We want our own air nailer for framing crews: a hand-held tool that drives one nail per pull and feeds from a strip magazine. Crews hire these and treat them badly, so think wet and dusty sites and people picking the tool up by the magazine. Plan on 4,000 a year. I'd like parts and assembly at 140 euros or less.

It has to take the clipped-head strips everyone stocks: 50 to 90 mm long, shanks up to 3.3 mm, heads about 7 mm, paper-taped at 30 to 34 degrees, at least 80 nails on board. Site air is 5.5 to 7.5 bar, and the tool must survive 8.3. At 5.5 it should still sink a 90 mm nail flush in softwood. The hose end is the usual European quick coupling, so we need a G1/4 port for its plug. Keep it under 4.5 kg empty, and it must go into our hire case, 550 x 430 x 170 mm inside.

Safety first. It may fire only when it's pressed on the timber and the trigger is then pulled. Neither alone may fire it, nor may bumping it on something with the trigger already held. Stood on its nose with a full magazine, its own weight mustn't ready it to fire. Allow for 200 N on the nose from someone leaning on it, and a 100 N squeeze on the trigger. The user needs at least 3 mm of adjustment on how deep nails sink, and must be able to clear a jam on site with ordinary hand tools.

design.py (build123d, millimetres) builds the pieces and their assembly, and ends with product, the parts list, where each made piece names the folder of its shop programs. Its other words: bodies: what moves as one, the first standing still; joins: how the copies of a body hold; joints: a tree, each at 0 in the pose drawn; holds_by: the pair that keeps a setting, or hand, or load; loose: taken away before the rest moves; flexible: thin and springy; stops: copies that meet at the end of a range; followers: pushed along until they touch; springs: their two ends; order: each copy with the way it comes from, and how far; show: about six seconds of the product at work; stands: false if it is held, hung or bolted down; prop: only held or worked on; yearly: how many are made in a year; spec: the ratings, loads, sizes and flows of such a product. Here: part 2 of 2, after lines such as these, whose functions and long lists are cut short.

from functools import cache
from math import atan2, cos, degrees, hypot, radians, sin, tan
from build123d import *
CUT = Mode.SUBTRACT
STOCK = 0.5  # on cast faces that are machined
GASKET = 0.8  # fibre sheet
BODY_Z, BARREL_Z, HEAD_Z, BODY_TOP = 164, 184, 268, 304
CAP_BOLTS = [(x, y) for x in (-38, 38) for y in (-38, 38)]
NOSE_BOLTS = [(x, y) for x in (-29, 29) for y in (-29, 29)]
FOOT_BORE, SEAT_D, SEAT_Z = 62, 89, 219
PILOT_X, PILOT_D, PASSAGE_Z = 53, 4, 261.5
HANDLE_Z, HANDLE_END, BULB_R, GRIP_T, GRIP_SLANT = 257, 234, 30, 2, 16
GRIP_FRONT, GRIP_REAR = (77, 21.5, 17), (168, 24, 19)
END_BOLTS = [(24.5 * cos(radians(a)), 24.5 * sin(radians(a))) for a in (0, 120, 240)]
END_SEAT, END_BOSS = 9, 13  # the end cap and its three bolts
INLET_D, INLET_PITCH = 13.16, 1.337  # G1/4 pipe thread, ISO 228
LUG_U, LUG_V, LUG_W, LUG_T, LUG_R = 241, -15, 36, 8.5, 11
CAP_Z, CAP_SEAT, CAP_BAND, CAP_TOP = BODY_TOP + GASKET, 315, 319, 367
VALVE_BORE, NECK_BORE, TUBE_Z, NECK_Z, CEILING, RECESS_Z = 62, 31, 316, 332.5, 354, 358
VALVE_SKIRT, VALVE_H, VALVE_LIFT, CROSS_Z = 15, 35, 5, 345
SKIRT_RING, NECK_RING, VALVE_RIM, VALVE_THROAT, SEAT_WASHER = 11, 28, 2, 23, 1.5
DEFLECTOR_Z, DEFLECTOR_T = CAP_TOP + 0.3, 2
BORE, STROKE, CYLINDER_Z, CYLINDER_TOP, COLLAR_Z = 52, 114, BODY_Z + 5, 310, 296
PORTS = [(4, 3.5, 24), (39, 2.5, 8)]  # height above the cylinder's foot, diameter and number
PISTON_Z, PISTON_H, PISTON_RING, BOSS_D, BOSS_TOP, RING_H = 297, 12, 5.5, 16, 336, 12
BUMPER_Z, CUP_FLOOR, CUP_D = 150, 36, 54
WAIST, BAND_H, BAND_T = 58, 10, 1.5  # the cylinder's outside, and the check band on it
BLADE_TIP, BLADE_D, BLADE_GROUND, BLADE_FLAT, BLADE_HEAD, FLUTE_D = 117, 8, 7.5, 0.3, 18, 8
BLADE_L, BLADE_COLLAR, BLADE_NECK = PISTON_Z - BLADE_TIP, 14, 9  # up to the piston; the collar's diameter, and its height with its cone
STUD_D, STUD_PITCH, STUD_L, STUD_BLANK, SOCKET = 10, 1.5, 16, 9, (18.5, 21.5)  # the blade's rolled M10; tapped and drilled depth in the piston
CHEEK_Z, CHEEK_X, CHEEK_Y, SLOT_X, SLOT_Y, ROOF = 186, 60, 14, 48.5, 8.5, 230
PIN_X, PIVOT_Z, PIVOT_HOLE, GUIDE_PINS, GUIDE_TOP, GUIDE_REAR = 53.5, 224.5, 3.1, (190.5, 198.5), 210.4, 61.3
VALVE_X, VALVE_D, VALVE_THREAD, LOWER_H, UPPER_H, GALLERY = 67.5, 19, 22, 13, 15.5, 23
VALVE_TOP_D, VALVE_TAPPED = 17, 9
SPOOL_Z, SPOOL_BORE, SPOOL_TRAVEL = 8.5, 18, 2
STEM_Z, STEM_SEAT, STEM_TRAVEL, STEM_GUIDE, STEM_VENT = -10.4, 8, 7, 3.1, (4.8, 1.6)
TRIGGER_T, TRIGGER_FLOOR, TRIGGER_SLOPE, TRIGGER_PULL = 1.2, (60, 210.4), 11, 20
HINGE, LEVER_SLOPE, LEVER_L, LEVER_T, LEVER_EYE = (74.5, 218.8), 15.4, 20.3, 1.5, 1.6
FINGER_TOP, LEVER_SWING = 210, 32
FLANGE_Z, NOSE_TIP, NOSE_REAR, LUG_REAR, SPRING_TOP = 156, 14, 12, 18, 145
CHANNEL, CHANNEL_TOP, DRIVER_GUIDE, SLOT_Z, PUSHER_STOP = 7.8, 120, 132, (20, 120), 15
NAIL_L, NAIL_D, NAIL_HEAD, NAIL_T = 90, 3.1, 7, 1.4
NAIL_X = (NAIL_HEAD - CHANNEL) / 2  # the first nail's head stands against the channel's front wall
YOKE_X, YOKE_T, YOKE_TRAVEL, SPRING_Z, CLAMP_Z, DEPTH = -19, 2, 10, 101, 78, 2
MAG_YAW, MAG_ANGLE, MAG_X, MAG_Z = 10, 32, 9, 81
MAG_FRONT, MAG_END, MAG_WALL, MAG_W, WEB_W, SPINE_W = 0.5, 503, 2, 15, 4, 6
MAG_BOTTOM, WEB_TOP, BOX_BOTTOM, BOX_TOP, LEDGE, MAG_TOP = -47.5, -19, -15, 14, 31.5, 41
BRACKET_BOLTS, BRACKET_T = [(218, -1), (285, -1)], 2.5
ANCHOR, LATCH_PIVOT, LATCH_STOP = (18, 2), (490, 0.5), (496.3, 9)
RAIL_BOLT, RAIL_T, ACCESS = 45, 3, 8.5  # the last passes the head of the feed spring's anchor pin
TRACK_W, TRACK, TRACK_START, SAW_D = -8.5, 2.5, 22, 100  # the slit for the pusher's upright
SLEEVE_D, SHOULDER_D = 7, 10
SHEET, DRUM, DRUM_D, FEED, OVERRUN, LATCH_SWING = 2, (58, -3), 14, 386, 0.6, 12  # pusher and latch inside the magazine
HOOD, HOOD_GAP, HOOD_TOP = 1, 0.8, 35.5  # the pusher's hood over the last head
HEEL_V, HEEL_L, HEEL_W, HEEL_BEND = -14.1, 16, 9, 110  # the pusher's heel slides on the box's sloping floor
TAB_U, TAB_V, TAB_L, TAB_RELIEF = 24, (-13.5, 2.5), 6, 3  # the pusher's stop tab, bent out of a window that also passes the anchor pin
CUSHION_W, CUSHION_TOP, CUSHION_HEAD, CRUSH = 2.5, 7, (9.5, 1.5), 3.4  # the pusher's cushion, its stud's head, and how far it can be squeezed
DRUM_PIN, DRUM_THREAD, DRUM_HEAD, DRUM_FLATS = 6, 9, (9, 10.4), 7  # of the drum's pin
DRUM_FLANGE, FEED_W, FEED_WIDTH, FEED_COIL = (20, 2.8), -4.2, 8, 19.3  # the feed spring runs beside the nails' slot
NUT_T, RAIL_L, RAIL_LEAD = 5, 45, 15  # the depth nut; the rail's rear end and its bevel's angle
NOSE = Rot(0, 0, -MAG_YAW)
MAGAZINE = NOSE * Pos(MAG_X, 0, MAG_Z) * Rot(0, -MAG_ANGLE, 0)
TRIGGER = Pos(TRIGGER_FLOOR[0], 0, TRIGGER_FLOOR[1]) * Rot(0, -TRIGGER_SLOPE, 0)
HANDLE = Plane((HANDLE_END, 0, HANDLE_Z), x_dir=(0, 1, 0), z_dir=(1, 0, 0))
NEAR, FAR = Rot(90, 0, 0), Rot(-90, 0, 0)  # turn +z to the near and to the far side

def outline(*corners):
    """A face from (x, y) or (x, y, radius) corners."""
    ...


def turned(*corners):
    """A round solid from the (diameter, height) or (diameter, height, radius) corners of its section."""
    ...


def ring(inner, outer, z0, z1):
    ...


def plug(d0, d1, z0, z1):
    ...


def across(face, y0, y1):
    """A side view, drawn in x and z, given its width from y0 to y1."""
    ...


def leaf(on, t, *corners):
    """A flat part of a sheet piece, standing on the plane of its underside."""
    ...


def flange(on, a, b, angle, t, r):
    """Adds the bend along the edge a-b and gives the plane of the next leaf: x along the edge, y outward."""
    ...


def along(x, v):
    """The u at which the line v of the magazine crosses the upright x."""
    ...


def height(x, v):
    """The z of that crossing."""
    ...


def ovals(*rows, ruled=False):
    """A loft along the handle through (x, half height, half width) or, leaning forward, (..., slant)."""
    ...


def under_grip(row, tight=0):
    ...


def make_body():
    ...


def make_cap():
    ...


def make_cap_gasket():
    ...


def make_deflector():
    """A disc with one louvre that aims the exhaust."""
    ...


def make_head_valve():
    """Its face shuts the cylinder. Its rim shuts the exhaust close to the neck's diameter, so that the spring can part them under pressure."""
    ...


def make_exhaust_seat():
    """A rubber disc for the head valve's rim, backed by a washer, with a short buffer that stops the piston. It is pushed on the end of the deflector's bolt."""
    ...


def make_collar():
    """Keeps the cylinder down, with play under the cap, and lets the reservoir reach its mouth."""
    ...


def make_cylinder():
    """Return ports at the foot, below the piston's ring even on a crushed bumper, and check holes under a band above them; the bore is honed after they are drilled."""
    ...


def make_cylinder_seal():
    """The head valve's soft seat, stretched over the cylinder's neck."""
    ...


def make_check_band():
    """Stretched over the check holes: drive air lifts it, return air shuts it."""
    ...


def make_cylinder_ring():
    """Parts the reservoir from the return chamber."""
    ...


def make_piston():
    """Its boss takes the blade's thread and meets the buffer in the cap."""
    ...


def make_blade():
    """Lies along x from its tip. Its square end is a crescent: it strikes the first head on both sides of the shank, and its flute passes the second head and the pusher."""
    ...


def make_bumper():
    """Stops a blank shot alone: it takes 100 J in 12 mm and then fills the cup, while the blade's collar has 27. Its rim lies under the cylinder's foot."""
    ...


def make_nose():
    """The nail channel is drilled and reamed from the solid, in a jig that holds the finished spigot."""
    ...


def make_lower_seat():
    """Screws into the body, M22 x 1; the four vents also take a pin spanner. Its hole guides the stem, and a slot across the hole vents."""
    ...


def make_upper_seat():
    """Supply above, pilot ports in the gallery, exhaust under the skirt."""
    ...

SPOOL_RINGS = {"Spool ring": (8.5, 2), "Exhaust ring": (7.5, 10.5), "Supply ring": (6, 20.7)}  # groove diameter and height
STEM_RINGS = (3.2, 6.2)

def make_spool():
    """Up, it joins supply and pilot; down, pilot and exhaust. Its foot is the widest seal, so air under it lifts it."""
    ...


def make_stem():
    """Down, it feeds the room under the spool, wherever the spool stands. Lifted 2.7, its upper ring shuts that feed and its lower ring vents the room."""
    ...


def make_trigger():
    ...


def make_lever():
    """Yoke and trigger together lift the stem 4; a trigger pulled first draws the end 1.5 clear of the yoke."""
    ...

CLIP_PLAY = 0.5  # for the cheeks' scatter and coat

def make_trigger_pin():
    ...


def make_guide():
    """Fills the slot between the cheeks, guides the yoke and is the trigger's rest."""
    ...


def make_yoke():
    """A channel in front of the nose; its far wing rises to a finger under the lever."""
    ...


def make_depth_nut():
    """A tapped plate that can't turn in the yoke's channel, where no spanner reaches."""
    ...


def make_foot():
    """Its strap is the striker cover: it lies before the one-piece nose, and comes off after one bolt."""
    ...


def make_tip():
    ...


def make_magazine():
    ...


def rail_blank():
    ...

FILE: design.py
def make_rail():
    """A hard liner over the heads at the magazine's mouth, bevelled right up to the roof."""
    with BuildPart() as p:
        add(rail_blank())
        add(across(outline((RAIL_L - RAIL_T / tan(radians(RAIL_LEAD)), 0), (RAIL_L, 0), (RAIL_L, RAIL_T)), -4, 4), mode=CUT)
        Cylinder(1.5, 10, mode=CUT)
    return p.part


PUSHER_X = NAIL_X + NAIL_D / 2
NAIL_Z = height(PUSHER_X, LEDGE) + NAIL_T

def make_pusher():
    """An upright with thumb tab and tooth. The blade behind the nails, its hood that keeps the strip down, its heel that keeps the tooth up,
    the tab that stops it on the cushion, and the shelf under the box's roof, whose front edge meets the nose when the cushion is fully squeezed."""
    t, r, shelf, floor = SHEET, 1, BOX_TOP - MAG_WALL - 0.3, MAG_BOTTOM + MAG_WALL + 0.3
    top, start, end, jog, tail = shelf - t - r, 44, 95, -TRACK_W - t - 2 * r, LATCH_PIVOT[0] - SHOULDER_D / 2 - FEED
    under = LEDGE + (NAIL_T + HOOD_GAP) * cos(radians(MAG_ANGLE))
    hood = [(along(x, v), v) for x, v in ((PUSHER_X - HOOD, HOOD_TOP), (PUSHER_X - HOOD, under + HOOD * sin(radians(MAG_ANGLE))), (PUSHER_X, under))]
    with BuildPart() as p:
        blade = Plane.XZ.offset(-t / 2)
        add(leaf(blade, t, *hood, (along(PUSHER_X, -26), -26, 1), (0, -40, 3), (0, floor, 1), (27, floor, 2), (27, -23, 4), (35, -23, 6), (45, -13, 6), (tail - HEEL_L, -13), (tail - HEEL_L, HEEL_V), (tail, HEEL_V),
                 (tail, top - 2, 1), (end, top - 2), (end, top), (14, top, 1), (14, 24, 2), (19, 28, 2), (19, HOOD_TOP, 1)))
        (low, high), root, front = TAB_V, TAB_U + t + r, ANCHOR[0] - ACCESS / 2
        with BuildSketch(blade):
            add(outline((front, low - TAB_RELIEF, 3), (root, low - TAB_RELIEF), (root, high + TAB_RELIEF), (ANCHOR[0], high + TAB_RELIEF), (front, ANCHOR[1])))
            with Locations((root, low - TAB_RELIEF / 2), (root, high + TAB_RELIEF / 2)):
                Circle(TAB_RELIEF / 2)
        extrude(amount=t, mode=CUT)
        tab = flange(blade, (root, low), (root, high), -90, t, r)
        add(leaf(tab, t, (0, 0), (high - low, 0), (high - low, TAB_L, 2), (0, TAB_L, 2)))
        heel = flange(blade, (tail, HEEL_V), (tail - HEEL_L, HEEL_V), -HEEL_BEND, t, r)
        add(leaf(heel, t, (0, 0), (HEEL_L, 0), (HEEL_L, HEEL_W, 3), (0, HEEL_W, 3)))
        roof = flange(blade, (20, top), (end, top), 90, t, r)
        nose = PUSHER_STOP + OVERRUN + CRUSH - 20
        add(leaf(roof, t, (0, 0), (end - 20, 0), (end - 20, jog), (start - 20, jog), (start - 20, jog - 1.5), (start - 22, jog - 1.5), (start - 22, 10, 1), (nose, 10, 1), (nose, 0.5), (0, 0.5)))
        upright = flange(roof, (start - 20, jog), (end - 20, jog), -90, t, r)
        add(leaf(upright, t, (0, 0), (end - start, 0), (end - start, 2), (45, 5.5), (44, 5.5), (44, 2), (29, 2, 1), (29, 4.5), (25, 19), (19, 19, 3), (0, 3, 2)))
        thumb, wide = flange(upright, (25, 19), (29, 4.5), 90, t, r), hypot(4, 14.5)
        add(leaf(thumb, t, (0, 0), (wide, 0), (wide, 11, 3), (-7, 13, 4), (-7, 3, 2)))
        with Locations(Pos(DRUM[0], 0, DRUM[1]) * NEAR):
            Cylinder(2.1, t, mode=CUT)
        with Locations(Pos(ANCHOR[0], 0, ANCHOR[1]) * NEAR):
            Cylinder(ACCESS / 2, t, mode=CUT)
    return p.part


def make_cushion():
    """Lies against the nose's tongue, beside the nails, and catches a pusher that is let go with an empty magazine. Its stud is buttoned into the far wall's access hole."""
    low, rear, (wide, high) = TAB_V[0], TAB_U - OVERRUN, CUSHION_HEAD
    with BuildPart() as p:
        add(across(outline((along(LUG_REAR, low), low, 1), (rear, low, 1), (rear, CUSHION_TOP, 1), (along(LUG_REAR, CUSHION_TOP), CUSHION_TOP, 1)), CUSHION_W, MAG_W - MAG_WALL))
        with Locations(Pos(ANCHOR[0], MAG_W, ANCHOR[1]) * FAR):
            add(turned((0, -MAG_WALL), (ACCESS, -MAG_WALL), (ACCESS, 0), (wide, 0), (wide, 0.5), (ACCESS - 1, high), (0, high)))
    return p.part


def make_drum():
    """Its flange keeps the feed spring away from the nails."""
    (wide, thick), bore, seat = DRUM_FLANGE, DRUM_PIN + 0.2, DRUM_HEAD[0] - 0.4
    top = thick + FEED_WIDTH + 0.3
    with BuildPart() as p:
        add(turned((bore, 0), (wide, 0), (wide, thick), (DRUM_D, thick), (DRUM_D, top), (8.5, top), (8.5, seat), (bore, seat)))
    return p.part


def drum_pin_blank():
    under, top = DRUM_HEAD
    return turned((0, -DRUM_THREAD), (3.1, -DRUM_THREAD), (4, 0.5 - DRUM_THREAD), (4, -1.5), (3, -1.5), (3, 0), (DRUM_PIN, 0), (DRUM_PIN, under), (8, under), (8, top), (0, top))


def make_drum_pin():
    """A shoulder screw, M4, with spanner flats. A second one anchors the feed spring, and its head keeps the eye away from the nails."""
    with BuildPart() as p:
        add(drum_pin_blank())
        Box(10, DRUM_FLATS, 30, mode=Mode.INTERSECT)
    return p.part


def make_latch_sleeve():
    """The latch's pivot; its shoulder keeps the spring in place and stops the pusher."""
    length, shoulder = 2 * (MAG_W - MAG_WALL), 15.2
    with BuildPart() as p:
        add(turned((4.2, 0), (SHOULDER_D, 0), (SHOULDER_D, shoulder), (SLEEVE_D, shoulder), (SLEEVE_D, length), (4.2, length)))
    return p.part


LATCH_EYE = (3.8, -10)  # takes the spring's hook


def make_latch():
    """Its hook drops in front of the pusher's tooth 4 mm before the pusher's stop, and the pull draws it in; the wide hole round the stop screw limits its swing."""
    stop = Vector(LATCH_STOP) - Vector(LATCH_PIVOT)
    with BuildPart() as p:
        plate = Plane.XZ.offset(-SHEET / 2)
        add(leaf(plate, SHEET, (-6, -5, 4), (2, -13.3, 2), (7.7, -13.3, 2), (7.7, -3, 2), (12.5, 3, 3), (12.5, 14.5, 3), (6, 17, 1), (6, 20), (9, 33), (3, 33, 1.5), (1, 22.5, 2), (-26.5, 22.5, 2), (-27.5, 18.6), (-22, 14.8), (-20.3, 14.8), (-20.3, 18.5), (-5, 18.5, 2)))
        thumb, wide = flange(plate, (9, 33), (6, 20), 90, SHEET, 1), hypot(3, 13)
        add(leaf(thumb, SHEET, (0, 0), (wide, 0), (wide, 8, 3), (-12, 11, 4), (-12, 3, 2)))
        with BuildSketch(plate):
            Circle(3.6)
            with Locations(LATCH_EYE):
                Circle(1)
            with Locations(stop.rotate(Axis.Z, LATCH_SWING / 2)):
                Circle(1.5 + stop.length * sin(radians(LATCH_SWING / 2)))
        extrude(amount=SHEET, mode=CUT)
    return p.part


COIL = dict(wire=0.8, r=4.4, pitch=0.9, turns=4, hook=3, bend=1.5, leg=10)  # the latch spring


def make_latch_spring():
    """One leg bears on the stop screw, the other hooks into the latch."""
    c = COIL
    with BuildPart() as p:
        with BuildLine() as wire:
            coil = Helix(c["pitch"], c["pitch"] * c["turns"], c["r"])
            Line((c["r"], -c["leg"], 0), coil @ 0)
            FilletPolyline(coil @ 1, coil @ 1 + Vector(0, c["leg"], 0), (c["r"], c["leg"], -c["hook"]), radius=c["bend"])
        with BuildSketch(Plane((c["r"], -c["leg"], 0), z_dir=(0, 1, 0))):
            Circle(c["wire"] / 2)
        sweep(path=wire.wire(), is_frenet=False)
    return p.part


def make_bracket():
    """A hat on the magazine's far side that reaches out to the handle's lug."""
    (front, v), (rear, _) = BRACKET_BOLTS
    t, r, foot, wide, drop = BRACKET_T, 2.5, 8, 20, v - LUG_V
    leg, crown = LUG_W - MAG_W - 2 * (r + t), rear - front - 2 * (foot + 2 * r + t)
    with BuildPart() as p:
        on = Plane((front, MAG_W, v), x_dir=(0, 0, 1), z_dir=(0, 1, 0))
        add(leaf(on, t, (-wide / 2, -8, 3), (wide / 2, -8, 3), (wide / 2, foot), (-wide / 2, foot)))
        on = flange(on, (-wide / 2, foot), (wide / 2, foot), 90, t, r)
        add(leaf(on, t, (0, 0), (wide, 0), (wide - drop, leg), (-drop, leg)))
        on = flange(on, (-drop, leg), (wide - drop, leg), -90, t, r)
        add(leaf(on, t, (0, 0), (wide, 0), (wide, crown), (0, crown)))
        on = flange(on, (0, crown), (wide, crown), -90, t, r)
        add(leaf(on, t, (0, 0), (wide, 0), (wide + drop, leg), (drop, leg)))
        on = flange(on, (drop, leg), (wide + drop, leg), 90, t, r)
        add(leaf(on, t, (0, 0), (wide, 0), (wide, foot + 8, 3), (0, foot + 8, 3)))
        with Locations(*[Pos(u, MAG_W, v) * NEAR for u, v in BRACKET_BOLTS]):
            Cylinder(2.75, 2 * t, mode=CUT)
        with Locations(Pos(LUG_U, LUG_W, LUG_V) * NEAR):
            Cylinder(3.3, 2 * t, mode=CUT)
    return p.part


def grip_core():
    """Smaller than the handle. The grip is a soft compound, 40 Shore A, and is taken over bulb and lug on a spreader."""
    return ovals((*under_grip(GRIP_FRONT, 0.4), GRIP_SLANT), under_grip(GRIP_REAR, 0.4))


def make_grip():
    with BuildPart() as p:
        add(ovals((*GRIP_FRONT, GRIP_SLANT), GRIP_REAR))
        add(grip_core(), mode=CUT)
    return p.part


def end_cap_outside():
    with BuildPart() as p:
        with BuildSketch(Plane.XZ):
            add(outline((0, -STOCK), (BULB_R, -STOCK), (BULB_R - 0.3, END_SEAT - 1.5, 3), (12, END_BOSS - 1.5, 2), (11, END_BOSS + STOCK), (0, END_BOSS + STOCK)))
        revolve(axis=Axis.Z)
        with Locations(*END_BOLTS):
            add(plug(10.4, 10, 4, END_SEAT))
            add([plug(10.4, 11, END_SEAT, END_BOSS), plug(5.5, 6.1, -STOCK, END_SEAT)], mode=CUT)
    return p.part


def end_cap_core():
    with BuildPart() as p:
        add(turned((0, -STOCK), (53, -STOCK), (52, 4.5, 1), (24, 7.5, 1), (22, 3), (10.8, 3), (10, END_BOSS + STOCK), (0, END_BOSS + STOCK)))
        with Locations(*END_BOLTS):
            add(plug(11.5, 12.5, -STOCK, END_SEAT), mode=CUT)
    return p.part


def make_end_cap():
    """Shuts the handle and takes the air plug."""
    with BuildPart() as p:
        add(end_cap_outside())
        add(end_cap_core(), mode=CUT)
        split(bisect_by=Plane.XY)
        split(bisect_by=Plane.XY.offset(END_BOSS), keep=Keep.BOTTOM)
        Cylinder(INLET_D / 2, 40, mode=CUT)
    return p.part


def make_end_gasket():
    """."""
    with BuildPart() as p:
        with BuildSketch():
            Circle(BULB_R)
            Circle(BULB_R - 3.5, mode=CUT)
            with Locations(*END_BOLTS):
                Circle(5)
                Circle(2.6, mode=CUT)
        extrude(amount=GASKET)
    return p.part


# Bought parts
def hexagon(af, z0, z1):
    return Solid.extrude(Pos(0, 0, z0) * outline(*[(af / 3 ** 0.5 * cos(radians(a)), af / 3 ** 0.5 * sin(radians(a))) for a in range(0, 360, 60)]), (0, 0, z1 - z0))


def make_screw(d, length, button=False):
    """ISO 4762 cap screw or ISO 7380 button head."""
    across_head, key = ({3: (5.7, 2), 5: (9.5, 3), 8: (14, 5)} if button else {3: (5.5, 2.5), 4: (7, 3), 5: (8.5, 4), 6: (10, 5), 8: (13, 6)})[d]
    high, lead = 0.55 * d if button else d, min(0.12 * d, 0.6)
    crown = [(across_head, 0.15 * high), (0.9 * across_head, 0.4 * high), (0.68 * across_head, 0.78 * high), (0.42 * across_head, high)] if button else [(across_head, 0.9 * high), (0.9 * across_head, high)]
    with BuildPart() as p:
        add(turned((0, -length), (d - 2 * lead, -length), (d, lead - length), (d, 0), (across_head, 0), *crown, (0, high)))
        add(hexagon(key, 0.45 * high, high), mode=CUT)
    return p.part

def make_set_screw():
    with BuildPart() as p:
        add(turned((0, -5), (3.8, -5), (5, -4.4), (5, 0), (0, 0)))
        add(hexagon(2.5, -2, 0), mode=CUT)
    return p.part


def make_nut(d, af, high, nylon=0):
    with BuildPart() as p:
        add(hexagon(af, 0, high))
        add(turned((0, 0), (af, 0), (af * 1.16, 0.06 * af), (af * 1.16, high - 0.06 * af), (af, high), (0, high)), mode=Mode.INTERSECT)
        if nylon:
            add(plug(0.94 * af, 0.8 * af, high, nylon))
        Cylinder(d / 2, 20, mode=CUT)
    return p.part


def make_spring_pin(length):
    return ring(1.8, 3, -length / 2, length / 2)


def make_e_clip():
    with BuildPart() as p:
        add(ring(2.3, 6, 0, 0.6))
        add(leaf(Plane.XY, 0.6, (0.6, -0.95), (3.2, -1.3), (3.2, 1.3), (0.6, 0.95)), mode=CUT)
    return p.part


def make_o_ring(bore, cord):
    return Solid.make_torus((bore + cord) / 2, cord / 2)


def make_air_plug():
    """Quick-coupling plug, European profile DN 7.2, G1/4 male."""
    with BuildPart() as p:
        add(turned((0, -9), (12, -9), (INLET_D, -8.4), (INLET_D, 0), (12, 0), (12, 12), (9.5, 13), (9.5, 16), (12, 17), (12, 20), (10, 21), (10, 26), (9, 27), (0, 27)))
        add(hexagon(17, 0, 6))
        Cylinder(3.6, 60, mode=CUT)
    return p.part


def make_feed_spring():
    """A constant-force spring of two leaves wound together: the coil on the drum, the drawn-out strip and its eye, each drawn as one solid band"""
    eye, r = Vector(ANCHOR) - Vector(DRUM), DRUM_PIN / 2
    with BuildPart() as p:
        with BuildSketch():
            Circle(FEED_COIL / 2)
            with Locations(eye):
                Circle(r + 0.3)
            add(outline((eye.X, eye.Y + r), (0, FEED_COIL / 2 - 0.4), (0, FEED_COIL / 2 - 0.1), (eye.X, eye.Y + r + 0.3)))
            Circle(DRUM_D / 2, mode=CUT)
            with Locations(eye):
                Circle(r, mode=CUT)
        extrude(amount=FEED_WIDTH)
    return p.part


def make_nail():
    """The last of a strip; its head is clipped at the rear, where the next shank lies."""
    with BuildPart() as p:
        add(turned((0, -NAIL_L), (NAIL_D, 5 - NAIL_L), (NAIL_D, -NAIL_T), (NAIL_HEAD, -NAIL_T), (NAIL_HEAD, 0), (0, 0)))
        split(bisect_by=Plane.YZ.offset(NAIL_D / 2), keep=Keep.BOTTOM)
    return p.part


# Coil springs: wire, outside diameter, active coils, free and fitted length; each is drawn as the tube that it fills
SPRINGS = {"Valve spring": (4.5, 55.5, 1.75, 34, CEILING - CYLINDER_TOP - VALVE_SKIRT),
           "Yoke spring": (1.4, 10, 17, 59.5, SPRING_TOP - SPRING_Z),
           "Stem spring": (0.5, 4, 17, 27.5, SPOOL_Z + SPOOL_BORE - STEM_SEAT),
           "Trigger spring": (0.4, 5.5, 8, 24, 14)}


def make_spring(name):
    wire, outer, _, _, fitted = SPRINGS[name]
    return ring(outer - 2 * wire, outer, 0, fitted)


def on_magazine(at, w, facing=NEAR):
    return MAGAZINE * Pos(at[0], w, at[1]) * facing


VALVE = Pos(VALVE_X, 0, ROOF)
END = HANDLE.location * Pos(0, 0, GASKET)
CLAMP = NOSE * Pos(YOKE_X, 0, CLAMP_Z)
LUG = (LUG_U, LUG_V)

if __name__ == "__main__":
    o = make_o_ring
    washer_4, washer_5, washer_6 = ring(4.3, 9, 0, 0.8), ring(5.3, 10, 0, 1), ring(6.4, 12, 0, 1.6)
    lock_5, lock_6, lock_8 = ring(5.1, 8.8, 0, 1.6), ring(6.1, 9.9, 0, 1.6), ring(8.1, 12.7, 0, 2)
    nut_4, nut_5 = make_nut(4, 7, 3.2, 5), make_nut(5, 8, 4.7, 6.2)
    spool_ring = {name: VALVE * Pos(0, 0, SPOOL_Z + z) * o(d, 1.5) for name, (d, z) in SPOOL_RINGS.items()}
    assembly = Compound(children=[
        make_body(),  # Body-1
        make_grip(),  # Grip-1
        Pos(0, 0, BODY_TOP) * make_cap_gasket(),  # Cap gasket-1
        make_cap(),  # Cap-1
        *[Pos(x, y, CAP_SEAT) * washer_6 for x, y in CAP_BOLTS],  # Washer M6
        *[Pos(x, y, CAP_SEAT + 1.6) * lock_6 for x, y in CAP_BOLTS],  # Spring washer M6
        *[Pos(x, y, CAP_SEAT + 3.2) * make_screw(6, 50) for x, y in CAP_BOLTS],  # Cap bolt
        Pos(62, 0, CROSS_Z) * Rot(0, 90, 0) * make_set_screw(),  # Passage plug-1
        Pos(0, 0, DEFLECTOR_Z - 1.25) * o(14, 3),  # Deflector ring-1
        Pos(0, 0, DEFLECTOR_Z) * make_deflector(),  # Deflector-1
        Pos(0, 0, DEFLECTOR_Z + DEFLECTOR_T) * ring(8.4, 24, 0, 2),  # Deflector washer-1
        Pos(0, 0, DEFLECTOR_Z + DEFLECTOR_T + 2) * make_screw(8, 25, True),  # Deflector bolt-1
        Pos(0, 0, CEILING - SEAT_WASHER) * ring(8.4, 30, 0, SEAT_WASHER),  # Seat washer-1
        Pos(0, 0, CEILING - SEAT_WASHER) * make_exhaust_seat(),  # Exhaust seat-1
        Pos(0, 0, CYLINDER_TOP + VALVE_SKIRT) * make_spring("Valve spring"),  # Valve spring-1
        Pos(0, 0, CYLINDER_TOP) * make_head_valve(),  # Head valve-1
        Pos(0, 0, CYLINDER_TOP + SKIRT_RING) * o(56, 3.1),  # Head valve ring-1
        Pos(0, 0, CYLINDER_TOP + NECK_RING) * o(26, 2.5),  # Neck ring-1
        Pos(0, 0, COLLAR_Z) * make_collar(),  # Collar-1
        Pos(0, 0, CYLINDER_Z) * make_cylinder(),  # Cylinder-1
        Pos(0, 0, CYLINDER_TOP) * make_cylinder_seal(),  # Cylinder seal-1
        Pos(0, 0, CYLINDER_Z + PORTS[1][0] - BAND_H / 2) * make_check_band(),  # Check band-1
        Pos(0, 0, SEAT_Z) * make_cylinder_ring(),  # Cylinder ring-1
        Pos(0, 0, SEAT_Z + RING_H / 2) * o(57, 3),  # Inner seal-1
        Pos(0, 0, SEAT_Z + RING_H / 2) * o(84, 3),  # Outer seal-1
        Pos(0, 0, PISTON_Z) * NOSE * make_piston(),  # Piston-1
        Pos(0, 0, PISTON_Z + PISTON_RING) * o(42.3, 5),  # Piston ring-1
        NOSE * Plane((0, 0, BLADE_TIP), x_dir=(0, 0, 1), z_dir=(1, 0, 0)).location * make_blade(),  # Driver blade-1
        Pos(0, 0, BUMPER_Z) * make_bumper(),  # Bumper-1
        NOSE * make_nose(),  # Nose-1
        Pos(0, 0, BODY_Z + 2.5) * o(59, 1.8),  # Nose ring-1
        *[Pos(x, y, FLANGE_Z - 2) * lock_8 for x, y in NOSE_BOLTS],  # Spring washer M8
        *[Pos(x, y, FLANGE_Z - 2) * Rot(180, 0, 0) * make_screw(8, 25) for x, y in NOSE_BOLTS],  # Nose bolt
        VALVE * Pos(0, 0, LOWER_H) * make_upper_seat(),  # Upper seat-1
        VALVE * Pos(0, 0, GALLERY - 3.5) * o(16, 1.5),  # Seat ring-1
        VALVE * Pos(0, 0, GALLERY + 3.5) * o(14, 1.5),  # Top seat ring-1
        VALVE * Pos(0, 0, SPOOL_Z) * make_spool(),  # Spool-1
        spool_ring["Spool ring"],  # Spool ring-1
        spool_ring["Exhaust ring"],  # Exhaust ring-1
        spool_ring["Supply ring"],  # Supply ring-1
        VALVE * Pos(0, 0, STEM_SEAT) * make_spring("Stem spring"),  # Stem spring-1
        VALVE * make_stem(),  # Stem-1
        *[VALVE * Pos(0, 0, z) * o(2.5, 1.5) for z in STEM_RINGS],  # Stem ring
        VALVE * make_lower_seat(),  # Lower seat-1
        VALVE * Pos(0, 0, -SPRINGS["Trigger spring"][4]) * make_spring("Trigger spring"),  # Trigger spring-1
        TRIGGER * make_trigger(),  # Trigger-1
        Pos(HINGE[0], 0, HINGE[1]) * Rot(0, -LEVER_SLOPE, 0) * make_lever(),  # Lever-1
        Pos(HINGE[0], 0, HINGE[1]) * NEAR * make_spring_pin(16),  # Lever pin-1
        Pos(PIN_X, -CHEEK_Y, PIVOT_Z) * NEAR * make_trigger_pin(),  # Trigger pin-1
        Pos(PIN_X, CHEEK_Y + CLIP_PLAY, PIVOT_Z) * FAR * make_e_clip(),  # E-clip-1
        make_guide(),  # Yoke guide-1
        *[Pos(PIN_X, 0, z) * NEAR * make_spring_pin(28) for z in GUIDE_PINS],  # Guide pin
        NOSE * make_yoke(),  # Yoke-1
        NOSE * Pos(YOKE_X + YOKE_T / 2, 0, SPRING_Z) * make_spring("Yoke spring"),  # Yoke spring-1
        NOSE * make_foot(),  # Contact foot-1
        NOSE * make_tip(),  # Tip collar-1
        CLAMP * Pos(-3, 0, 0) * Rot(0, -90, 0) * lock_5,  # Spring washer M5-1
        CLAMP * Pos(-4.6, 0, 0) * Rot(0, -90, 0) * make_screw(5, 12),  # Depth bolt-1
        CLAMP * Pos(YOKE_T, 0, 0) * Rot(0, 90, 0) * make_depth_nut(),  # Depth nut-1
        HANDLE.location * make_end_gasket(),  # End gasket-1
        END * make_end_cap(),  # End cap-1
        *[END * Pos(x, y, END_SEAT) * washer_5 for x, y in END_BOLTS],  # Washer M5
        *[END * Pos(x, y, END_SEAT + 1) * make_screw(5, 20) for x, y in END_BOLTS],  # End cap bolt
        END * Pos(0, 0, END_BOSS) * ring(13.3, 18, 0, 1.5),  # Plug washer-1
        END * Pos(0, 0, END_BOSS + 1.5) * make_air_plug(),  # Air plug-1
        MAGAZINE * make_magazine(),  # Magazine-1
        *[on_magazine((0, 0), w, facing) * lock_6 for w, facing in ((-MAG_W, NEAR), (MAG_W, FAR))],  # Spring washer M6
        *[on_magazine((0, 0), w, facing) * make_screw(6, 12) for w, facing in ((-MAG_W - 1.6, NEAR), (MAG_W + 1.6, FAR))],  # Magazine bolt
        MAGAZINE * Pos(RAIL_BOLT, 0, MAG_TOP - MAG_WALL - RAIL_T) * make_rail(),  # Nail rail-1
        MAGAZINE * Pos(RAIL_BOLT, 0, MAG_TOP) * make_screw(3, 5, True),  # Rail bolt-1
        MAGAZINE * make_pusher(),  # Pusher-1
        MAGAZINE * make_cushion(),  # Pusher cushion-1
        on_magazine(DRUM, -SHEET / 2) * make_drum_pin(),  # Drum pin-1
        on_magazine(DRUM, SHEET / 2, FAR) * nut_4,  # Lock nut M4-1
        on_magazine(DRUM, -SHEET / 2 - 0.2) * make_drum(),  # Drum-1
        on_magazine(DRUM, FEED_W) * make_feed_spring(),  # Feed spring-1
        on_magazine(ANCHOR, MAG_WALL - MAG_W, FAR) * make_drum_pin(),  # Drum pin-2
        *[on_magazine(at, -MAG_W) * washer_4 for at in (ANCHOR, LATCH_PIVOT)],  # Washer M4
        *[on_magazine(at, -MAG_W - 0.8) * nut_4 for at in (ANCHOR, LATCH_PIVOT)],  # Lock nut M4
        on_magazine(LATCH_PIVOT, MAG_W - MAG_WALL) * make_latch_sleeve(),  # Latch sleeve-1
        on_magazine(LATCH_PIVOT, MAG_W, FAR) * washer_4,  # Washer M4-3
        on_magazine(LATCH_PIVOT, MAG_W + 0.8, FAR) * make_screw(4, 40),  # Latch bolt-1
        on_magazine(LATCH_PIVOT, TRACK_W, Rot()) * make_latch(),  # Latch-1
        on_magazine(LATCH_PIVOT, TRACK_W + 2, FAR) * make_latch_spring(),  # Latch spring-1
        on_magazine(LATCH_STOP, -MAG_W) * make_screw(3, 35),  # Stop screw-1
        on_magazine(LATCH_STOP, MAG_W, FAR) * make_nut(3, 5.5, 2.4, 4),  # Lock nut M3-1
        MAGAZINE * make_bracket(),  # Bracket-1
        *[on_magazine(at, MAG_W - MAG_WALL) * make_screw(5, 12, True) for at in BRACKET_BOLTS],  # Bracket bolt
        *[on_magazine(at, MAG_W + BRACKET_T, FAR) * washer_5 for at in BRACKET_BOLTS],  # Washer M5
        *[on_magazine(at, MAG_W + BRACKET_T + 1, FAR) * nut_5 for at in BRACKET_BOLTS],  # Lock nut M5
        on_magazine(LUG, LUG_W + LUG_T, FAR) * washer_6,  # Washer M6-5
        on_magazine(LUG, LUG_W + LUG_T + 1.6, FAR) * make_screw(6, 20),  # Lug bolt-1
        on_magazine(LUG, LUG_W - BRACKET_T) * make_nut(6, 10, 5.2, 7),  # Lock nut M6-1
        NOSE * Pos(NAIL_X, 0, NAIL_Z) * make_nail(),  # Nail-1
    ])


def made(folder, material, finish, **more):
    return {"folder": folder, "material": material, "finish": finish, **more}


def steel(name, **more):
    return {"bought": name, "finish": "blackened steel", **more}


def put(copies, way, travel, **more):
    """One step of the assembly; a name without a number is that piece's first copy."""
    copies = [c if c[0] == "@" or c[-1].isdigit() and "-" in c[-3:] else c + "-1" for c in copies.split(", ")]
    return {"put": copies, "from": list(way), "travel": travel, **more}


def first(copy):
    return {"put": [copy + "-1"]}


def numbered(name, *numbers):
    return ", ".join(f"{name}-{n}" for n in numbers)


def point(frame, *at):
    return list((frame * Pos(*at)).position)


def way(frame, *direction):
    return list((frame * Pos(*direction)).position - frame.position)


UP, DOWN, BACK, LEFT, RIGHT = (0, 0, 1), (0, 0, -1), (1, 0, 0), (0, -1, 0), (0, 1, 0)
AHEAD, REARWARD, INSIDE, OUTSIDE = way(NOSE, -1, 0, 0), way(MAGAZINE, 1, 0, 0), way(MAGAZINE, 0, 1, 0), way(MAGAZINE, 0, -1, 0)
A380, ALUMINIUM = "aluminium A380", "aluminium 6061-T6"
ALLOY, SHEET_STEEL, STRONG_STEEL, TURNING_STEEL = "alloy steel 42CrMo4", "steel DC01", "structural steel S355", "free-cutting steel 11SMnPb30"
INLET, OVER_PISTON, PILOT = point(END, 0, 0, END_BOSS + 24), [20, 0, CYLINDER_TOP + 2], [PILOT_X, 0, CAP_BAND]
UNDER_SPOOL, VENT = point(VALVE, 4, 0, SPOOL_Z - 1.3), point(VALVE, 5, 0, -2)
PALE, DARK, BLACK = "#e4e4e2 paint", "#3a3a3c paint", "blackened steel"
O_RINGS = {"Deflector ring": "14x3", "Head valve ring": "56x3.1", "Neck ring": "26x2.5", "Inner seal": "57x3", "Outer seal": "84x3", "Piston ring": "42.3x5",
           "Nose ring": "59x1.8", "Seat ring": "16x1.5", "Top seat ring": "14x1.5", "Spool ring": "8.5x1.5", "Exhaust ring": "7.5x1.5", "Supply ring": "6x1.5", "Stem ring": "2.5x1.5"}
FASTENERS = {"Cap bolt": "ISO4762 M6x50", "Nose bolt": "ISO4762 M8x25", "End cap bolt": "ISO4762 M5x20", "Magazine bolt": "ISO4762 M6x12", "Depth bolt": "ISO4762 M5x12",
             "Latch bolt": "ISO4762 M4x40", "Stop screw": "ISO4762 M3x35", "Lug bolt": "ISO4762 M6x20", "Deflector bolt": "ISO7380 M8x25", "Rail bolt": "ISO7380 M3x5", "Bracket bolt": "ISO7380 M5x12",
             "Passage plug": "ISO4026 M5x5", "Washer M4": "ISO7089 M4", "Washer M5": "ISO7089 M5", "Washer M6": "ISO7089 M6", "E-clip": "DIN6799 2.3"}
SUNDRIES = {**{f"Spring washer M{d}": f"spring washer DIN 7980 M{d}" for d in (5, 6, 8)}, "Lever pin": "spring pin ISO 8752 3x16", "Guide pin": "spring pin ISO 8752 3x28"}

product = {
    "name": "Pneumatic framing nailer",
    "yearly": 4000,
    "stands": False,
    "pieces": {
        "Body": made("body", A380, PALE, threads=[{"male": False, "d": VALVE_THREAD, "pitch": 1, "from": [VALVE_X, 0, ROOF], "to": [VALVE_X, 0, ROOF + VALVE_TAPPED]}]),
        "Cap": made("cap", A380, DARK),
        "End cap": made("end_cap", A380, PALE),
        "Grip": made("grip", "rubber NBR", "black rubber"),
        # Both gaskets are nitrile-bound cellulose fibre sheet (gasket paper), which bears the bolts' load without spreading
        "Cap gasket": made("cap_gasket", "card", "black rubber"),
        "End gasket": made("end_gasket", "card", "black rubber"),
        "Deflector": made("deflector", SHEET_STEEL, BLACK),
        "Exhaust seat": made("exhaust_seat", "rubber NBR", "black rubber"),
        "Head valve": made("head_valve", "acetal (POM)", "white plastic"),
        "Collar": made("collar", ALUMINIUM, "aluminium"),
        "Cylinder": made("cylinder", ALUMINIUM, "aluminium"),
        "Cylinder seal": made("cylinder_seal", "rubber NBR", "black rubber"),
        "Cylinder ring": made("cylinder_ring", ALUMINIUM, "aluminium"),
        "Check band": made("check_band", "rubber NBR", "black rubber"),
        "Piston": made("piston", ALUMINIUM, "aluminium", threads=[{"male": False, "d": STUD_D, "pitch": STUD_PITCH, "from": [0, 0, 0], "to": [0, 0, SOCKET[0]]}]),
        "Driver blade": made("blade", ALLOY, "steel", threads=[{"male": True, "d": STUD_D, "pitch": STUD_PITCH, "from": [BLADE_L + STUD_PITCH, 0, 0], "to": [BLADE_L + STUD_L, 0, 0]}]),
        "Bumper": made("bumper", "rubber NBR", "black rubber"),  # a hard compound, 90 Shore A, as are the exhaust seat, the cylinder seal and the pusher's cushion
        "Nose": made("nose", ALLOY, BLACK),
        "Upper seat": made("upper_seat", ALUMINIUM, "aluminium"),
        "Lower seat": made("lower_seat", ALUMINIUM, "aluminium", threads=[{"male": True, "d": VALVE_THREAD, "pitch": 1, "from": [0, 0, 0], "to": [0, 0, 7]}]),
        "Spool": made("spool", "acetal (POM)", "white plastic"),
        "Stem": made("stem", "stainless steel 303", "steel"),
        "Trigger": made("trigger", "steel C45", BLACK),
        "Lever": made("lever", SHEET_STEEL, BLACK),
        "Trigger pin": made("trigger_pin", "cold-heading steel C10C", "zinc steel"),
        "Yoke guide": made("guide", "PA6-GF30", "black plastic"),
        "Yoke": made("yoke", "steel C45", BLACK),
        "Depth nut": made("depth_nut", STRONG_STEEL, BLACK),
        "Contact foot": made("foot", ALLOY, BLACK),
        "Tip collar": made("tip", "rubber NBR", "#8c8c8c plastic"),  # grey rubber
        "Magazine": made("magazine", "aluminium 6063-T6", "#ececec aluminium"),  # edges in reach of hands are brushed to 0.3 to 0.5, as on the nose
        "Nail rail": made("rail", "steel C45", BLACK),
        "Pusher": made("pusher", SHEET_STEEL, BLACK),
        "Pusher cushion": made("cushion", "rubber NBR", "black rubber"),

        "Drum": made("drum", "acetal (POM)", "black plastic"),

        "Drum pin": made("drum_pin", TURNING_STEEL, "zinc steel", threads=[{"male": True, "d": 4, "pitch": 0.7, "from": [0, 0, -1.5], "to": [0, 0, -DRUM_THREAD]}]),
        "Latch sleeve": made("latch_sleeve", TURNING_STEEL, "zinc steel"),
        "Latch": made("latch", SHEET_STEEL, BLACK),
        "Latch spring": made("latch_spring", "spring steel", "steel", flexible=True),
        "Bracket": made("bracket", STRONG_STEEL, BLACK),
        **{name: made(name.lower().replace(" ", "_"), "spring steel", BLACK) for name in SPRINGS},
        **{name: {"bought": "ORING " + size, "material": "rubber NBR"} for name, size in O_RINGS.items()},
        **{name: steel(size) for name, size in FASTENERS.items()},
        **{name: steel(size, material="spring steel") for name, size in SUNDRIES.items()},
        **{f"Lock nut M{d}": {"bought": f"ISO10511 M{d}"} for d in (3, 4, 5, 6)},
        "Deflector washer": steel("wide washer ISO 7093 M8", material="steel"),
        "Seat washer": {"bought": "fender washer DIN 522 8.4 x 30 x 1.5", "material": "steel", "finish": "zinc steel"},
        "Plug washer": {"bought": "sealing washer G1/4", "material": "PA6", "finish": "white plastic"},
        "Air plug": {"bought": "quick-coupling air plug G1/4 male", "material": "steel", "finish": "zinc steel", "threads": [{"male": True, "d": INLET_D, "pitch": INLET_PITCH, "from": [0, 0, 0], "to": [0, 0, -9]}]},
        "Feed spring": {"bought": "constant-force spring 8 x 0.15 x 520, 11 N, two leaves", "material": "stainless spring steel 301", "finish": "steel", "flexible": True},
        "Nail": {"bought": "clipped-head nail 3.1 x 90", "material": "steel", "finish": "zinc steel", "prop": True}},
    "bodies": {
        "frame": ["Body-1"],
        "deflector": ["Deflector-1"],
        "head valve": ["Head valve-1", "Head valve ring-1", "Neck ring-1"],
        "piston": ["Piston-1", "Piston ring-1", "Driver blade-1"],
        "spool": ["Spool-1", "Spool ring-1", "Exhaust ring-1", "Supply ring-1"],
        "stem": ["Stem-1", "Stem ring-1", "Stem ring-2"],
        "trigger": ["Trigger-1", "Lever pin-1"],
        "lever": ["Lever-1"],
        "yoke": ["Yoke-1", "Depth bolt-1", "Spring washer M5-1", "Depth nut-1"],
        "foot": ["Contact foot-1", "Tip collar-1"],
        "pusher": ["Pusher-1", "Drum pin-1", "Lock nut M4-1", "Feed spring-1"],  # the coil rides with the pusher and pays out from its eye
        "drum": ["Drum-1"],
        "latch": ["Latch-1"],
        "nail": ["Nail-1"]},
    # The blade's glue is thread locker, which lower seat, deflector bolt, rail bolt and end cap bolts also get; the passage plug gets thread sealant
    "joins": [["Driver blade-1", "Piston-1", "glue"], ["Exhaust seat-1", "Cap-1", "press"], ["Exhaust seat-1", "Deflector bolt-1", "press"], ["Lever pin-1", "Trigger-1", "press"],
              ["Guide pin-1", "Body-1", "press"], ["Guide pin-2", "Body-1", "press"], ["Tip collar-1", "Contact foot-1", "snap"], ["Bumper-1", "Nose-1", "press"],
              ["Collar-1", "Cylinder-1", "press"], ["Cylinder seal-1", "Cylinder-1", "snap"], ["Pusher cushion-1", "Magazine-1", "snap"],
              ["Grip-1", "Body-1", "press"], ["Check band-1", "Cylinder-1", "press"], ["Head valve ring-1", "Head valve-1", "press"], ["Piston ring-1", "Piston-1", "press"],
              ["Inner seal-1", "Cylinder-1", "press"], ["Inner seal-1", "Cylinder ring-1", "press"], ["Outer seal-1", "Cylinder ring-1", "press"], ["Outer seal-1", "Body-1", "press"]],
    "joints": [
        {"name": "yoke", "type": "slide", "on": "frame", "moves": "yoke", "at": [0, 0, CLAMP_Z], "axis": UP, "range": [0, YOKE_TRAVEL]},
        {"name": "depth", "type": "slide", "on": "yoke", "moves": "foot", "at": [0, 0, CLAMP_Z], "axis": UP, "range": [-DEPTH, DEPTH], "holds_by": ["Depth bolt-1", "Contact foot-1"]},
        {"name": "trigger", "type": "hinge", "on": "frame", "moves": "trigger", "at": [PIN_X, 0, PIVOT_Z], "axis": LEFT, "range": [0, TRIGGER_PULL]},
        {"name": "lever", "type": "hinge", "on": "trigger", "moves": "lever", "at": [HINGE[0], 0, HINGE[1]], "axis": RIGHT, "range": [0, LEVER_SWING]},
        {"name": "stem", "type": "slide", "on": "frame", "moves": "stem", "at": [VALVE_X, 0, ROOF], "axis": UP, "range": [0, STEM_TRAVEL]},
        {"name": "spool", "type": "slide", "on": "frame", "moves": "spool", "at": [VALVE_X, 0, ROOF + SPOOL_Z], "axis": DOWN, "range": [0, SPOOL_TRAVEL], "holds_by": "load"},
        {"name": "head valve", "type": "slide", "on": "frame", "moves": "head valve", "at": [0, 0, CYLINDER_TOP], "axis": UP, "range": [0, VALVE_LIFT], "holds_by": "load"},
        {"name": "piston", "type": "slide", "on": "frame", "moves": "piston", "at": [0, 0, PISTON_Z], "axis": DOWN, "range": [0, STROKE], "holds_by": ["Piston ring-1", "Cylinder-1"]},
        # The pusher holds the nail against the channel's wall until the blade drives it out
        {"name": "nail", "type": "slide", "on": "frame", "moves": "nail", "at": [0, 0, NAIL_Z], "axis": DOWN, "range": [0, BLADE_TIP], "loose": True},
        {"name": "pusher", "type": "slide", "on": "frame", "moves": "pusher", "at": point(MAGAZINE, DRUM[0], 0, 0), "axis": REARWARD, "range": [-OVERRUN, FEED]},
        {"name": "drum", "type": "hinge", "on": "pusher", "moves": "drum", "at": point(MAGAZINE, DRUM[0], -6, DRUM[1]), "axis": INSIDE},
        {"name": "latch", "type": "hinge", "on": "frame", "moves": "latch", "at": point(MAGAZINE, LATCH_PIVOT[0], TRACK_W, LATCH_PIVOT[1]), "axis": INSIDE, "range": [0, LATCH_SWING]},
        {"name": "deflector", "type": "hinge", "on": "frame", "moves": "deflector", "at": [0, 0, DEFLECTOR_Z], "axis": UP, "holds_by": ["Deflector ring-1", "Deflector-1"]}],
    "stops": [{"joint": joint, "at": at, "between": [a + "-1", b if b[-1].isdigit() else b + "-1"]} for joint, at, a, b in [
        ("yoke", 0, "Yoke", "Guide pin-2"), ("yoke", YOKE_TRAVEL, "Yoke", "Nose"), ("depth", -DEPTH, "Contact foot", "Depth bolt"), ("depth", DEPTH, "Contact foot", "Depth bolt"),
        ("trigger", 0, "Trigger", "Yoke guide"), ("trigger", TRIGGER_PULL, "Trigger", "Body"), ("stem", 0, "Stem", "Lower seat"), ("stem", STEM_TRAVEL, "Stem", "Spool"),
        ("spool", 0, "Spool", "Upper seat"), ("spool", SPOOL_TRAVEL, "Spool", "Lower seat"), ("head valve", 0, "Head valve", "Cylinder seal"), ("head valve", VALVE_LIFT, "Head valve", "Exhaust seat"),
        ("piston", 0, "Piston", "Exhaust seat"), ("piston", STROKE, "Piston", "Bumper"), ("pusher", -OVERRUN, "Pusher", "Pusher cushion"), ("pusher", FEED, "Pusher", "Latch sleeve"),
        ("latch", 0, "Latch", "Stop screw"), ("latch", LATCH_SWING, "Latch", "Stop screw")]],
    "followers": [{"joint": "lever", "between": ["Lever-1", "Yoke-1"], "toward": -1}, {"joint": "stem", "between": ["Stem-1", "Lever-1"], "toward": -1},
                  {"joint": "latch", "between": ["Latch-1", "Pusher-1"], "toward": -1}],
    "springs": [
        {"copy": "Valve spring-1", "from": ["head valve", [0, 0, CYLINDER_TOP + VALVE_SKIRT]], "to": ["frame", [0, 0, CEILING]]},
        {"copy": "Yoke spring-1", "from": ["yoke", point(NOSE, YOKE_X + YOKE_T / 2, 0, SPRING_Z)], "to": ["frame", point(NOSE, YOKE_X + YOKE_T / 2, 0, SPRING_TOP)]},
        {"copy": "Stem spring-1", "from": ["stem", point(VALVE, 0, 0, STEM_SEAT)], "to": ["spool", point(VALVE, 0, 0, SPOOL_Z + SPOOL_BORE)]},
        {"copy": "Trigger spring-1", "from": ["lever", point(VALVE, 0, 0, -SPRINGS["Trigger spring"][4])], "to": ["frame", point(VALVE, 0, 0, 0)]},
        {"copy": "Feed spring-1", "from": ["frame", point(MAGAZINE, ANCHOR[0], FEED_W - FEED_WIDTH / 2, ANCHOR[1])], "to": ["drum", point(MAGAZINE, DRUM[0], FEED_W - FEED_WIDTH / 2, DRUM[1])]},
        {"copy": "Latch spring-1", "from": ["frame", point(MAGAZINE, LATCH_PIVOT[0] + COIL["r"], TRACK_W + 2, LATCH_STOP[1])], "to": ["latch", point(MAGAZINE, LATCH_PIVOT[0] + COIL["r"], TRACK_W, LATCH_PIVOT[1] + LATCH_EYE[1])]}],
    "order": [
        first("Body"), put("Grip", BACK, 180),
        {"group": "upper seat", "steps": [first("Upper seat"), put("Seat ring", DOWN, 12), put("Top seat ring", UP, 8)]}, put("@upper seat", DOWN, 80),
        {"group": "spool", "steps": [first("Spool"), put("Spool ring", DOWN, 6), put("Exhaust ring", UP, 18), put("Supply ring", UP, 6)]}, put("@spool", DOWN, 80),
        put("Stem spring", DOWN, 70),
        {"group": "stem", "steps": [first("Stem"), put("Stem ring", DOWN, 18), put("Stem ring-2", UP, 12)]}, put("@stem", DOWN, 65),
        put("Lower seat", DOWN, 60),
        {"group": "nose", "steps": [
            first("Nose"), put("Nose ring", UP, 10),
            {"group": "yoke", "steps": [first("Yoke"), put("Yoke spring", UP, 45), put("Depth nut", way(NOSE, 1, 0, 0), 20)]},
            {"put": ["@yoke"], "path": [way(NOSE, -8, 0, 0), way(NOSE, 0, 45, 0)]},
            {"group": "foot", "steps": [first("Contact foot"), put("Tip collar", DOWN, 15)]},
            put("@foot", DOWN, 90), put("Spring washer M5", AHEAD, 10), put("Depth bolt", AHEAD, 20)]},
        put("@nose", DOWN, 60), put(numbered("Spring washer M8", 1, 2, 3, 4), DOWN, 10), put(numbered("Nose bolt", 1, 2, 3, 4), DOWN, 30),
        put("Bumper", UP, 150),
        {"group": "cylinder", "steps": [first("Cylinder"), put("Inner seal", DOWN, 65), put("Cylinder ring", DOWN, 70), put("Outer seal", DOWN, 65), put("Check band", DOWN, 50)]},
        put("@cylinder", UP, 145),
        {"group": "piston", "steps": [first("Piston"), put("Driver blade", DOWN, 25), put("Piston ring", UP, 15)]},
        put("@piston", UP, 195), put("Collar", UP, 20), put("Cylinder seal", UP, 35), put("Cap gasket", UP, 20),
        {"group": "cap", "steps": [  # its two rings keep the valve in the cap, as the spring is only 5 longer than its room
            first("Cap"), put("Passage plug", BACK, 12), put("Seat washer", DOWN, 55), put("Exhaust seat", DOWN, 55), put("Valve spring", DOWN, 55),
            {"group": "head valve", "steps": [first("Head valve"), put("Head valve ring", UP, 30), put("Neck ring", UP, 15)]}, put("@head valve", DOWN, 45),
            put("Deflector ring", UP, 10), put("Deflector", UP, 10), put("Deflector washer", UP, 10), put("Deflector bolt", UP, 35)]},
        put("@cap", UP, 35), *[put(numbered(name, 1, 2, 3, 4), UP, 110) for name in ("Washer M6", "Spring washer M6", "Cap bolt")],
        put("Trigger spring", DOWN, 45), put("Yoke guide", BACK, 25), put("Guide pin-1, Guide pin-2", LEFT, 35),
        {"group": "trigger", "steps": [first("Trigger"), put("Lever", UP, 20), put("Lever pin", LEFT, 20)]},
        {"put": ["@trigger"], "path": [[6, 0, 0], [8, 0, -12], [30, 0, -10]]}, put("Trigger pin", LEFT, 35), put("E-clip", (-1, 0, 0), 5),
        put("End gasket", BACK, 10), put("End cap", BACK, 15), put(numbered("Washer M5", 1, 2, 3), BACK, 10), put(numbered("End cap bolt", 1, 2, 3), BACK, 25),
        put("Plug washer", BACK, 10), put("Air plug", BACK, 15),
        put("Nail", REARWARD, 40),  # nails are loaded last, through the magazine's notch with the pusher latched back
        {"group": "magazine", "steps": [
            first("Magazine"), put("Nail rail", way(MAGAZINE, -1, 0, 0), 80), put("Rail bolt", way(MAGAZINE, 0, 0, 1), 10),
            {"group": "pusher", "steps": [first("Pusher"), {"group": "drum", "steps": [first("Drum"), put("Feed spring", OUTSIDE, 12)]},
                                          put("@drum", OUTSIDE, 20), put("Drum pin", OUTSIDE, 20), put("Lock nut M4", INSIDE, 10)]},
            put("@pusher", REARWARD, 540), put("Drum pin-2", INSIDE, 40),
            {"put": ["Pusher cushion-1"], "path": [way(MAGAZINE, 0, -MAG_WALL - CUSHION_HEAD[1], 0), way(MAGAZINE, -60, 0, 0)]},  # through the mouth, with the pusher drawn back
            {"group": "latch", "steps": [first("Latch sleeve"), put("Latch spring", OUTSIDE, 15), put("Latch", OUTSIDE, 10)]},
            put("@latch", REARWARD, 45), put("Washer M4-3", INSIDE, 10), put("Latch bolt", INSIDE, 45), put("Washer M4-1, Washer M4-2", OUTSIDE, 10), put("Lock nut M4-2, Lock nut M4-3", OUTSIDE, 10),
            put("Stop screw", OUTSIDE, 40), put("Lock nut M3", INSIDE, 10),  # only a pin for the latch: run up snug, and kept by the nut's nylon
            put("Bracket bolt-1, Bracket bolt-2", OUTSIDE, 50), put("Bracket", INSIDE, 15), put(numbered("Washer M5", 4, 5), INSIDE, 15), put(numbered("Lock nut M5", 1, 2), INSIDE, 15)]},
        {"put": ["@magazine"], "path": [way(MAGAZINE, 24, 0, 0), way(MAGAZINE, 0, 0, -20), way(MAGAZINE, 0, -90, 0)]},
        put("Spring washer M6-5", OUTSIDE, 10), put("Spring washer M6-6", INSIDE, 10), put("Magazine bolt", OUTSIDE, 15), put("Magazine bolt-2", INSIDE, 15),
        put("Lock nut M6", way(MAGAZINE, 0, 0, -1), 45), put("Washer M6-5", INSIDE, 10), put("Lug bolt", INSIDE, 30)],
    "show": [
        {"move": {"yoke": YOKE_TRAVEL}, "seconds": 0.6}, {"move": {"trigger": TRIGGER_PULL}, "seconds": 0.5},
        {"move": {"spool": SPOOL_TRAVEL, "head valve": VALVE_LIFT}, "seconds": 0.2}, {"move": {"piston": BLADE_TIP - NAIL_Z}, "seconds": 0.1},
        {"move": {"piston": STROKE, "nail": STROKE - BLADE_TIP + NAIL_Z}, "seconds": 0.5},
        {"move": {"trigger": 0, "spool": 0, "head valve": 0}, "seconds": 0.4}, {"move": {"piston": 0}, "seconds": 0.5}, {"move": {"yoke": 0}, "seconds": 0.4},
        {"move": {"pusher": FEED - 20}, "seconds": 1.6}, {"move": {"pusher": 0}, "seconds": 1.2}],
    "spec": {
        "size": [500, None, 378], "grams": 3800, "mates": [["End cap-1", "G1/4"]],
        "loads": [*[{"in": copy, "bar": 8.3} for copy in ("Body-1", "Cap-1", "End cap-1", "Cylinder-1")], {"joint": "trigger", "newtons": 100}, {"on": "Contact foot-1", "newtons": 200, "way": UP}],
        "flows": [{"of": "air", "bar": 8.3, "in": start, "out": end, "open": opened, "shut": shut, "bore": bore} for start, end, opened, shut, bore in [
            (INLET, OVER_PISTON, {"head valve": VALVE_LIFT}, {"head valve": 0}, 5),
            (INLET, PILOT, {"spool": 0}, {"spool": SPOOL_TRAVEL}, 2),
            (UNDER_SPOOL, VENT, {"stem": STEM_TRAVEL}, {"stem": 0}, 1)]]}}
